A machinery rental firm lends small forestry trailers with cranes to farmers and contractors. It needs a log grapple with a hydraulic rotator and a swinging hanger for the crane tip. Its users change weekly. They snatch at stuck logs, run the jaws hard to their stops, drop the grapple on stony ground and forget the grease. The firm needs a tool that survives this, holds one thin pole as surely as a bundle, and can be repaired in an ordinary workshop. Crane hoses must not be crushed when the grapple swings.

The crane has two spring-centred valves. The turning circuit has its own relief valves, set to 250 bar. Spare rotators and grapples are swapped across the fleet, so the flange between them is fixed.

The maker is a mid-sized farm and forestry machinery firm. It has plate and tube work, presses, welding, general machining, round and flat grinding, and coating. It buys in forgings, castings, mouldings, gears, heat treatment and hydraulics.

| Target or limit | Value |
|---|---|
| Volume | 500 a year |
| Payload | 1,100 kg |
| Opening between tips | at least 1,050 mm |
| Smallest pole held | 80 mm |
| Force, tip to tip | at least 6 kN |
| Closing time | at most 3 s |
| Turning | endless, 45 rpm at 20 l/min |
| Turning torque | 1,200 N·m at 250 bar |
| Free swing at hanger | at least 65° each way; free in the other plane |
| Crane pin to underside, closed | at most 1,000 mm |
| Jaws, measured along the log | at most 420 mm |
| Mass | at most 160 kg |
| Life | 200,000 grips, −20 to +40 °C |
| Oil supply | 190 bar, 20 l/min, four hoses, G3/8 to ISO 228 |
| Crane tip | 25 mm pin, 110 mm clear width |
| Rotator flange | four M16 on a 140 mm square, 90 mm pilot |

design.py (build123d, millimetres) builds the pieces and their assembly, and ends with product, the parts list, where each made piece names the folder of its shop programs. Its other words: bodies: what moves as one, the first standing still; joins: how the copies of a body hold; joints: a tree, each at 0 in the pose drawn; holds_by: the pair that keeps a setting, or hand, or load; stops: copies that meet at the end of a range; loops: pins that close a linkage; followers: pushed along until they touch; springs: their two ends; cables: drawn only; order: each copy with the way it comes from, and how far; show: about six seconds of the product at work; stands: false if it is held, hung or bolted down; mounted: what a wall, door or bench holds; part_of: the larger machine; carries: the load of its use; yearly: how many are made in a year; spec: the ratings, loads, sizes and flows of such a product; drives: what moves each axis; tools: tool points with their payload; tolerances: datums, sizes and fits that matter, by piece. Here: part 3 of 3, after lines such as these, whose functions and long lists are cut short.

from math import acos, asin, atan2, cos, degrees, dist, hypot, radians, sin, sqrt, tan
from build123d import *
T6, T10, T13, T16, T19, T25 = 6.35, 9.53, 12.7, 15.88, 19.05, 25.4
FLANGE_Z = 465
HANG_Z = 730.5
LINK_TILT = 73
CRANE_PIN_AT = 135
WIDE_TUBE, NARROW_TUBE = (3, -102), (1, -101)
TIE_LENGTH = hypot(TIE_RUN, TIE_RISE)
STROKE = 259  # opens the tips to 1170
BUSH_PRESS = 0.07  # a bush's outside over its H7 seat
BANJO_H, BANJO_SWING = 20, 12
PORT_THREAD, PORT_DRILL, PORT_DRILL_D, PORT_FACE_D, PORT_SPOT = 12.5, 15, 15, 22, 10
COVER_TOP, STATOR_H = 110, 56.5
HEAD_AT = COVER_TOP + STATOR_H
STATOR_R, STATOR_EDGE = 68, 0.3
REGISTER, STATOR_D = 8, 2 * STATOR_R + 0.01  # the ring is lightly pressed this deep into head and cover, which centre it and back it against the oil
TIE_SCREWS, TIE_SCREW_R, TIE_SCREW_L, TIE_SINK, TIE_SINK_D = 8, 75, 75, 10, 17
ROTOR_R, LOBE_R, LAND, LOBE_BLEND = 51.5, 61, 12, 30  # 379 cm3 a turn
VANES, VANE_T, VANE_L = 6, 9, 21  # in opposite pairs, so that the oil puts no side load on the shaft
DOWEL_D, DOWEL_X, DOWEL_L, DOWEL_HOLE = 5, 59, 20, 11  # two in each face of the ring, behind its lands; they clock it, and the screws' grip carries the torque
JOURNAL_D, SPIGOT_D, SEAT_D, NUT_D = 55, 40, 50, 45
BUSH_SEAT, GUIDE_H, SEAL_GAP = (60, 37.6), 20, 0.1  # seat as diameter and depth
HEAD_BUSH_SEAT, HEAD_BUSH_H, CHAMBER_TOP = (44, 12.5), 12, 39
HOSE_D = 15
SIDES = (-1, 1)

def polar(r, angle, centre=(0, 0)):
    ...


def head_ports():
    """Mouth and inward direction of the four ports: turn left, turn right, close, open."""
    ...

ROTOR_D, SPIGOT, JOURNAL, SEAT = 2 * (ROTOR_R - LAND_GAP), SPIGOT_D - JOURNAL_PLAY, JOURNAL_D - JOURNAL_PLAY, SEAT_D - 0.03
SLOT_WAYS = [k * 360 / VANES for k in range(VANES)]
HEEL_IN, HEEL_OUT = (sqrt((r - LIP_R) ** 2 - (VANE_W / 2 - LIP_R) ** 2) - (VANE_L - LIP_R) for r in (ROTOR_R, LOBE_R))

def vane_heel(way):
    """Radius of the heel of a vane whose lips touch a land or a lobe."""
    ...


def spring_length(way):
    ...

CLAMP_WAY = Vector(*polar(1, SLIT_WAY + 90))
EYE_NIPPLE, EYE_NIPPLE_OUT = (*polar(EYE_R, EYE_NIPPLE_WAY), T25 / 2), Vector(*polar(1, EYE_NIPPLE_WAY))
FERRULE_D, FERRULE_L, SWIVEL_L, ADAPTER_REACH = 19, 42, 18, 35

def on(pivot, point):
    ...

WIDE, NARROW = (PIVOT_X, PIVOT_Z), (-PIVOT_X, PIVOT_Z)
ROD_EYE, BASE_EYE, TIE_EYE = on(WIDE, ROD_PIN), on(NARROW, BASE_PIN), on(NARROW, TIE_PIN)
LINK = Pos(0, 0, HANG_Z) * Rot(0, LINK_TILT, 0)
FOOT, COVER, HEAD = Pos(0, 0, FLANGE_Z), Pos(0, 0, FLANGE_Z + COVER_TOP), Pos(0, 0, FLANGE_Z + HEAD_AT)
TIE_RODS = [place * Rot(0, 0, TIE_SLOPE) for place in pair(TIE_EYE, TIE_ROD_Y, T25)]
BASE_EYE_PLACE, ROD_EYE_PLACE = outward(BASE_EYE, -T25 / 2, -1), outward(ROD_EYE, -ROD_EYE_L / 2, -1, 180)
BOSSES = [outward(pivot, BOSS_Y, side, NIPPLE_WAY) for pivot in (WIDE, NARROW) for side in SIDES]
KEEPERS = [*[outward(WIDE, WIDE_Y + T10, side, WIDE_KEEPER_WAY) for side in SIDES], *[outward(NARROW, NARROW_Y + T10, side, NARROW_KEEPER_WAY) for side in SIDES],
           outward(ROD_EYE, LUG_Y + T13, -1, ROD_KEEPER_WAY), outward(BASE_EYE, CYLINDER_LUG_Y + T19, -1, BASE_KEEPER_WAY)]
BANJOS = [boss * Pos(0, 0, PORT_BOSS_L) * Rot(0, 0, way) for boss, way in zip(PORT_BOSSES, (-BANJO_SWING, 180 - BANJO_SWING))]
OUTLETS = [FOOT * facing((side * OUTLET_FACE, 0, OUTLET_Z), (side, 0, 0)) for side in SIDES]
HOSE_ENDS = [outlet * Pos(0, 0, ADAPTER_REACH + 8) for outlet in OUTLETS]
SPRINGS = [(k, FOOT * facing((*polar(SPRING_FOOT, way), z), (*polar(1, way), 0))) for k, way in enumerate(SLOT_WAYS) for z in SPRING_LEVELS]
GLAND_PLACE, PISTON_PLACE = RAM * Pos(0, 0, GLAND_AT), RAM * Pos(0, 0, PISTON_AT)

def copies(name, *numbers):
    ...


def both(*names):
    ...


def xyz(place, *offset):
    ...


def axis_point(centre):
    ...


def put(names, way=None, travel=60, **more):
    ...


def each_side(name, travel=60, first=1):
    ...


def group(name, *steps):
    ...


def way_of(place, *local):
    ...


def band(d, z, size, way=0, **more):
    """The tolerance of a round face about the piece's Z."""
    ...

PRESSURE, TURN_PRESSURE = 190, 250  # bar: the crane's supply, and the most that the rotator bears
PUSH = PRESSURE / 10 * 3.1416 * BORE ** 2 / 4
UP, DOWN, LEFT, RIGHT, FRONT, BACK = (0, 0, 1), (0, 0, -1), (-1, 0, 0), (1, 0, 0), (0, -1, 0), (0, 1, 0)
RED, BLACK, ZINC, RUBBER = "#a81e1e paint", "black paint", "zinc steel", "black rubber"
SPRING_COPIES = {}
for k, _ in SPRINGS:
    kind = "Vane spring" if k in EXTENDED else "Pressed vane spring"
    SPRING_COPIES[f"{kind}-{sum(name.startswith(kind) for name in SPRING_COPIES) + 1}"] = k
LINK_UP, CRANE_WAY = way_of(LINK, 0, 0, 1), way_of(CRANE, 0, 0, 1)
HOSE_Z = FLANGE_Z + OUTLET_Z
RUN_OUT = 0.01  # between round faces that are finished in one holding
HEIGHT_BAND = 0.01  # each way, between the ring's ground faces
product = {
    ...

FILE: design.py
    "joints": [
        {"name": "crane swing", "type": "hinge", "on": "crane pin", "moves": "link", "at": xyz(LINK, 0, 0, CRANE_PIN_AT), "axis": CRANE_WAY, "holds_by": "load"},
        {"name": "link swing", "type": "hinge", "on": "link", "moves": "rotator body", "at": [0, 0, HANG_Z], "axis": [0, 1, 0], "range": [0, 2 * LINK_TILT], "holds_by": "load"},
        {"name": "rotator", "type": "hinge", "on": "rotator body", "moves": "frame", "at": [0, 0, FLANGE_Z + COVER_TOP], "axis": [0, 0, 1]},
        *[{"name": f"vane {k}", "type": "slide", "on": "frame", "moves": f"vane {k}", "at": xyz(COVER, *polar(vane_heel(way), way), STATOR_H / 2), "axis": [*polar(1, way), 0],
           "range": [HEEL_IN - vane_heel(way), HEEL_OUT - vane_heel(way)]} for k, way in enumerate(SLOT_WAYS, 1)],
        {"name": "wide jaw", "type": "hinge", "on": "frame", "moves": "wide jaw", "at": axis_point(WIDE), "axis": [0, -1, 0], "range": [0, 114.7]},
        {"name": "narrow jaw", "type": "hinge", "on": "frame", "moves": "narrow jaw", "at": axis_point(NARROW), "axis": [0, 1, 0], "range": [0, 112.3]},
        *[{"name": f"{side} tie rod", "type": "hinge", "on": "wide jaw", "moves": f"{side} tie rod", "at": xyz(place, TIE_LENGTH, 0, T25 / 2), "axis": [0, 1, 0]}
          for side, place in zip(("front", "rear"), TIE_RODS)],
        {"name": "cylinder base", "type": "ball", "on": "narrow jaw", "moves": "barrel", "at": axis_point(BASE_EYE), "axis": [0, 1, 0]},
        {"name": "ram", "type": "slide", "on": "barrel", "moves": "rod", "at": xyz(GLAND_PLACE), "axis": [1, 0, 0], "range": [-STROKE, 0]},
    ],
    "loops": [
        *[{"between": [f"{side} tie rod", "narrow jaw"], "at": xyz(place, 0, 0, T25 / 2), "axis": [0, 1, 0]} for side, place in zip(("front", "rear"), TIE_RODS)],
        {"between": ["rod", "wide jaw"], "at": axis_point(ROD_EYE), "axis": [0, 1, 0]},
    ],
    "stops": [
        *[{"joint": "link swing", "at": at, "between": ["Link plate-1", arm]} for at, arm in zip((2 * LINK_TILT, 0), both("Guard arm"))],
        {"joint": "ram", "at": 0, "between": ["Piston-1", "Gland-1"]},
        {"joint": "ram", "at": -STROKE, "between": ["Piston-1", "Base cap-1"]},
    ],
    "followers": [{"joint": f"vane {k}", "between": [f"Vane-{k}", "Stator ring-1"], "toward": 1} for k in range(1, VANES + 1)],
    "springs": [{"copy": name, "from": ["frame", xyz(place)], "to": [f"vane {k + 1}", xyz(place, 0, 0, spring_length(SLOT_WAYS[k]))]}
                for name, (k, place) in zip(SPRING_COPIES, SPRINGS)],
    "drives": [
        # Vane motor, 379 cm3 a turn at 80% efficiency: 1200 N m at 250 bar; 45 rpm at 20 l/min up to 130 bar, 42 rpm at 190 bar
        {"joint": "rotator", "by": ["Stator ring-1", "Rotor shaft-1"], "rated": 1200 * PRESSURE / TURN_PRESSURE, "peak": 1200, "speed": 270},
        # Cylinder 63 / 32: 59 kN at 190 bar, of which the seals take 5% on the move; 107 mm/s at 20 l/min
        {"joint": "ram", "by": ["Barrel-1", "Piston rod-1"], "rated": round(0.95 * PUSH, -3), "peak": round(PUSH, -3), "speed": 107},
    ],
    "tools": [{"on": "Wide plate-1", "at": [0, 0, 130], "payload_kg": 1100}],
    # There are no electrics. Supply: oil from the crane's two spring-centred valves, 190 bar and 20 l/min.
    # Letting go of them stops both drives: the cylinder holds, the vane motor may creep under a lopsided load.
    # The crane's valve for turning has port relief valves at 250 bar, through which a swinging load is braked, and its flow setting limits the speed.
    # Rotator: port adapters 1 and 2, the diagonal drillings, the four kidney ports.
    # Close: port adapter 3, the gallery, the shaft's right oil way, the right hose, the base of the cylinder.
    # Open: port adapter 4, the top chamber, the shaft's left oil way, the left hose, the gland end of the cylinder.
    "cables": [
        {"d": HOSE_D, "finish": RUBBER, "through": [
            ["frame", xyz(HOSE_ENDS[0], 0, 0, SWIVEL_L + FERRULE_L), LEFT], ["frame", [-215, 0, HOSE_Z - 1], LEFT], ["frame", [-285, 10, 440], DOWN],
            ["barrel", [-205, 26, 380], RIGHT], ["barrel", xyz(BANJOS[1], 22 + FERRULE_L, 0, BANJO_H / 2), way_of(BANJOS[1], -1, 0, 0)]]},
        {"d": HOSE_D, "finish": RUBBER, "through": [
            ["frame", xyz(HOSE_ENDS[1], 0, 0, SWIVEL_L + FERRULE_L), RIGHT], ["frame", [195, -6, 487], (1, 0, -0.55)], ["frame", [243, -20, 425], DOWN],
            ["barrel", [170, -28, 378], LEFT], ["barrel", [20, -30, 376], LEFT], ["barrel", xyz(BANJOS[0], 22 + FERRULE_L, 0, BANJO_H / 2), way_of(BANJOS[0], -1, 0, 0)]]},
    ],
    # Each hose comes crimped to its banjo and its end fitting; the order puts these on one by one
    "order": [
        group("wide jaw", put("Wide tube-1"), *each_side("Wide lug", 120), *each_side("Wide plate", 30), *each_side("Wide doubler", 20), put("Wide tip-1", LEFT)),
        group("narrow jaw", put("Narrow tube-1"), *each_side("Cylinder lug", 140), *each_side("Tie lug", 100),
              *[group(f"narrow side {n}", put(f"Narrow plate-{n}"), put(f"Narrow doubler-{n}", (0, -side, 0), 20)) for n, side in zip((1, 2), SIDES)],
              put("@narrow side 1", FRONT, 30), put("@narrow side 2", BACK, 30), put("Narrow tip-1", RIGHT)),
        group("frame",
              *[group(f"frame side {n}", put(f"Cheek-{n}"), put(copies("Ear doubler", n, n + 2), (0, -side, 0), 20),
                      put([f"Wide boss-{n}", f"Narrow boss-{n}"], (0, -side, 0), 60)) for n, side in zip((1, 2), SIDES)],
              put("Top plate-1"), put(both("Frame web"), DOWN, 20), put("@frame side 1", FRONT), put("Belly plate-1", BACK, 20), put("@frame side 2", BACK),
              *[step for k, side in enumerate(SIDES * 2) for step in (put(f"Long bush-{k + 1}", (0, -side, 0), 40), put(f"Pivot bush-{k + 3}", (0, side, 0), 25))],
              put(copies("Grease nipple", 2, 3, 4, 5), way_of(BOSSES[0], 1, 0, 0), 15), put(copies("Flange bolt", 1, 2, 3, 4), UP, 25)),
        *[group(f"tie rod {n}", put(f"Tie rod-{n}"), put([f"Small tie bush-{n}", f"Big tie bush-{n}"], FRONT, 30),
                put(f"Grease nipple-{5 + n}", way_of(place, -1, 0, 0), 15), put(f"Grease nipple-{7 + n}", way_of(place, 0, 1, 0), 25)) for n, place in zip((1, 2), TIE_RODS)],
        *[group(f"pin {n}", put(pin), put(f"Keeper-{n}", way_of(place, 0, 0, 1), 15))
          for n, (pin, place) in enumerate(zip([*both("Wide pivot pin", "Narrow pivot pin"), "Rod pin-1", "Base pin-1"], KEEPERS), 1)],
        group("gland", put("Gland-1"), put("Guide ring-1", LEFT, 20), put("Guide ring-2", RIGHT, 25), put("Rod seal-1", RIGHT, 35), put("Wiper-1", RIGHT, 15),
              put("Back-up ring-1", LEFT, 20), put("Gland O-ring-1", LEFT, 20)),
        group("rod", put("Piston rod-1"), put("Rod eye-1", RIGHT, 20), *each_side("Long bush", 40, 5),
              put("Grease nipple-11", RIGHT, 15), put("@gland", LEFT, 80), put("Rod O-ring-1", LEFT, 35), put("Piston-1", LEFT, 40), put("Lock screw-1", UP, 25),
              put("Piston seal-1", LEFT, 35), put("Piston guide ring-1", LEFT, 25)),
        group("base end", put("Base cap-1"), put("Base eye-1", LEFT, 20)),
        group("cylinder", put("Barrel-1"), put(both("Port boss"), UP, 20), put("@base end", LEFT, 20),
              put(["Bearing ring-1", "Bearing ball-1"], FRONT, 30), put("Eye circlip-1", FRONT, 15), put("Grease nipple-10", way_of(BASE_EYE_PLACE, *EYE_NIPPLE_OUT), 15),
              put("@rod", RIGHT, 80), put(both("Banjo"), UP, 20), put(both("Banjo bolt"), UP, 40)),
        group("rotor", put("Rotor shaft-1"), put(copies("Oil plug", 1, 2), DOWN, 15), put("Oil plug-3", UP, 15)),
        *[group(f"vane {k + 1}", put(f"Vane-{k + 1}"), put([name for name, slot in SPRING_COPIES.items() if slot == k], (*polar(-1, way), 0), 30)) for k, way in enumerate(SLOT_WAYS)],
        # Head bush and shaft bush go in first: each is honed in its casting, which is washed before any seal is fitted
        group("head", put("Rotator head-1"), put("Head bush-1", DOWN, 30), put(copies("Stator dowel", 3, 4), DOWN, 20), *each_side("Pivot bush", 25), put("Grease nipple-1", UP, 20), put("Gauge plug-1", FRONT, 20),
              *[put(f"Port adapter-{n}", -way, 20) for n, (_, way) in enumerate(head_ports(), 1)],
              put("Glide ring-2", DOWN, 45), put("Glide ring-1", DOWN, 35), put("Face O-ring-1", DOWN, 15)),
        group("guard", put("Guard bar-1"), put("Guard arm-1", LEFT, 20), put("Guard arm-2", RIGHT, 20), put("Guard tab-1", RIGHT, 20), put("Guard tab-2", LEFT, 20)),
        # The bare rotor goes into the ring first. Each vane then slides down its slot with its springs pressed against the slot's root, and the ring keeps it there
        group("rotator", put("Lower cover-1"), put("Shaft bush-1", UP), put("Shaft seal-1", UP), put("Bearing shim-1", UP), put(["Thrust bearing seat-1", "Thrust bearing race-1"], UP),
              put("Thrust washer-1", UP), put(both("Stator dowel"), UP, 20), put("Face O-ring-2", UP, 70), put("Stator ring-1", UP, 70),
              put("@rotor", UP, 180), *[put(f"@vane {k}", UP, 65) for k in range(1, VANES + 1)],
              put("@head", UP, 55), put(copies("Tie screw", *range(1, TIE_SCREWS + 1)), DOWN, 95), put("V-ring-1", DOWN, 70), put("Support ring-1", DOWN, 65),
              put("Foot-1", DOWN, 70), put("Tab washer-1", DOWN, 20), put("Shaft nut-1", DOWN, 20), put("Clamp screw-1", CLAMP_WAY, 70), put("Outlet adapter-1", LEFT), put("Outlet adapter-2", RIGHT),
              put("@guard", UP, 150), put(both("Guard screw"), UP, 35)),
        group("link", put("Link plate-1"), put(both("Lower ear"), [-v for v in LINK_UP], 20), put(both("Upper ear"), LINK_UP, 20)),
        put("@wide jaw"),
        put("@narrow jaw", turn={"at": axis_point(on(WIDE, WIDE_TUBE)), "axis": [0, 1, 0], "angle": 75}, path=[[-200, 0, 0], [0, 0, 300]]),
        put("@frame", UP, 260),
        put("@pin 1", FRONT, 120), put("@pin 2", BACK, 120), put("@pin 3", FRONT, 120), put("@pin 4", BACK, 120),
        put(["@tie rod 1", "@tie rod 2"], RIGHT, 680),
        put("Tie spacer-1", path=[[250, 0, 0], [400, 0, 60]]), put("Tie pin-1", FRONT, 280), *each_side("Pin circlip", 110),
        put("@cylinder", RIGHT, 780),
        put("@pin 6", path=[[0, -71, 0], [-80, 0, 40]]),
        put("@pin 5", FRONT, 280),
        put(copies("Keeper washer", 1, 3, 5, 6), FRONT, 20), put(copies("Keeper washer", 2, 4), BACK, 20),
        put(copies("Keeper bolt", 1, 3, 5, 6), FRONT, 20), put(copies("Keeper bolt", 2, 4), BACK, 20),
        put("@rotator", UP, 70),
        put(copies("Flange washer", 1, 2, 3, 4), UP, 32), put(copies("Flange nut", 1, 2, 3, 4), UP, 30),
        put("Hose end-1", LEFT, 20), put("Hose end-2", RIGHT, 20),
        put("@link", UP, 120), put("Rotator pin-1", FRONT, 110), *each_side("Pin washer", 10), *each_side("Pin bolt", 35),
        put("Crane pin-1", CRANE_WAY, 160), put("Cross pin-1", FRONT, 40),
    ],
    "show": [
        {"move": {"ram": -STROKE}, "seconds": 1.8},
        {"move": {"rotator": 90, "link swing": 12}, "seconds": 1},
        {"move": {"ram": -110, "link swing": 0}, "seconds": 1.4},
        {"move": {"rotator": 360, "crane swing": 20}, "seconds": 1.6},
        {"move": {"ram": 0, "crane swing": 0}, "seconds": 1},
    ],
    # The faces that keep the rotor clear of ring, head and cover; the lands' size holds before chroming
    "tolerances": {
        "Stator ring": {"features": [band(STATOR_D, STATOR_H / 2, "js5"), band(2 * ROTOR_R, STATOR_H / 2, "H5", position=RUN_OUT),
                                     {"at": [*polar(DOWEL_X, LAND), STATOR_H], "place": HEIGHT_BAND}]},
        "Lower cover": {"features": [band(2 * STATOR_R, REGISTER / 2, "JS5"), band(BUSH_SEAT[0], GUIDE_H / 2 - BUSH_SEAT[1], "H6", position=RUN_OUT)]},
        "Rotator head": {"features": [band(2 * STATOR_R, -REGISTER / 2, "JS5"), band(HEAD_BUSH_SEAT[0], HEAD_BUSH_H / 2, "H6", position=RUN_OUT)]},
        "Shaft bush": {"features": [band(BUSH_SEAT[0] + BUSH_PRESS, GUIDE_H / 2, "js7"), band(JOURNAL_D, GUIDE_H / 2, "JS5", position=RUN_OUT, ra=0.4)]},
        "Head bush": {"features": [band(HEAD_BUSH_SEAT[0] + BUSH_PRESS, HEAD_BUSH_H / 2, "js7"), band(SPIGOT_D, HEAD_BUSH_H / 2, "JS5", position=RUN_OUT, ra=0.4)]},
        "Rotor shaft": {"features": [band(JOURNAL, COVER_TOP - GUIDE_H, "js5"), band(SPIGOT, HEAD_AT + HEAD_BUSH_H / 2, "js5", position=RUN_OUT),
                                     band(ROTOR_D, COVER_TOP + STATOR_H / 2, "h5", way=180 / VANES, position=RUN_OUT)]},
    },
    "carries": [{"on": both("Wide plate", "Narrow plate"), "newtons": 11000}],
    "spec": {
        "grams": 131000,
        "mates": [[adapter, "G3/8"] for adapter in copies("Port adapter", 1, 2, 3, 4)],
        # Closing moment at the ends of the stroke, where it is least, at full pressure and before the seals take their 5%.
        # The two jaws share it: each tip presses with about 4 kN when wide open, and with over 7 kN tip to tip.
        "work": [{"drive": "ram", "by": "fluid", "out": "wide jaw", "travel": 114, "newtons": 4400000, "rated": round(PUSH, -3)}],
        "loads": [{"in": "Barrel-1", "bar": PRESSURE}, {"in": "Stator ring-1", "bar": TURN_PRESSURE}, {"joint": "rotator", "newton_metres": 1200}],
        "flows": [
            *[{"of": "hydraulic oil", "bar": PRESSURE, "bore": 5, "in": xyz(HEAD, *(mouth - way * PORT_SPOT)), "out": xyz(outlet, 0, 0, ADAPTER_REACH)}
              for (mouth, way), outlet in zip(head_ports()[2:], OUTLETS[::-1])],
        ],
    },
}
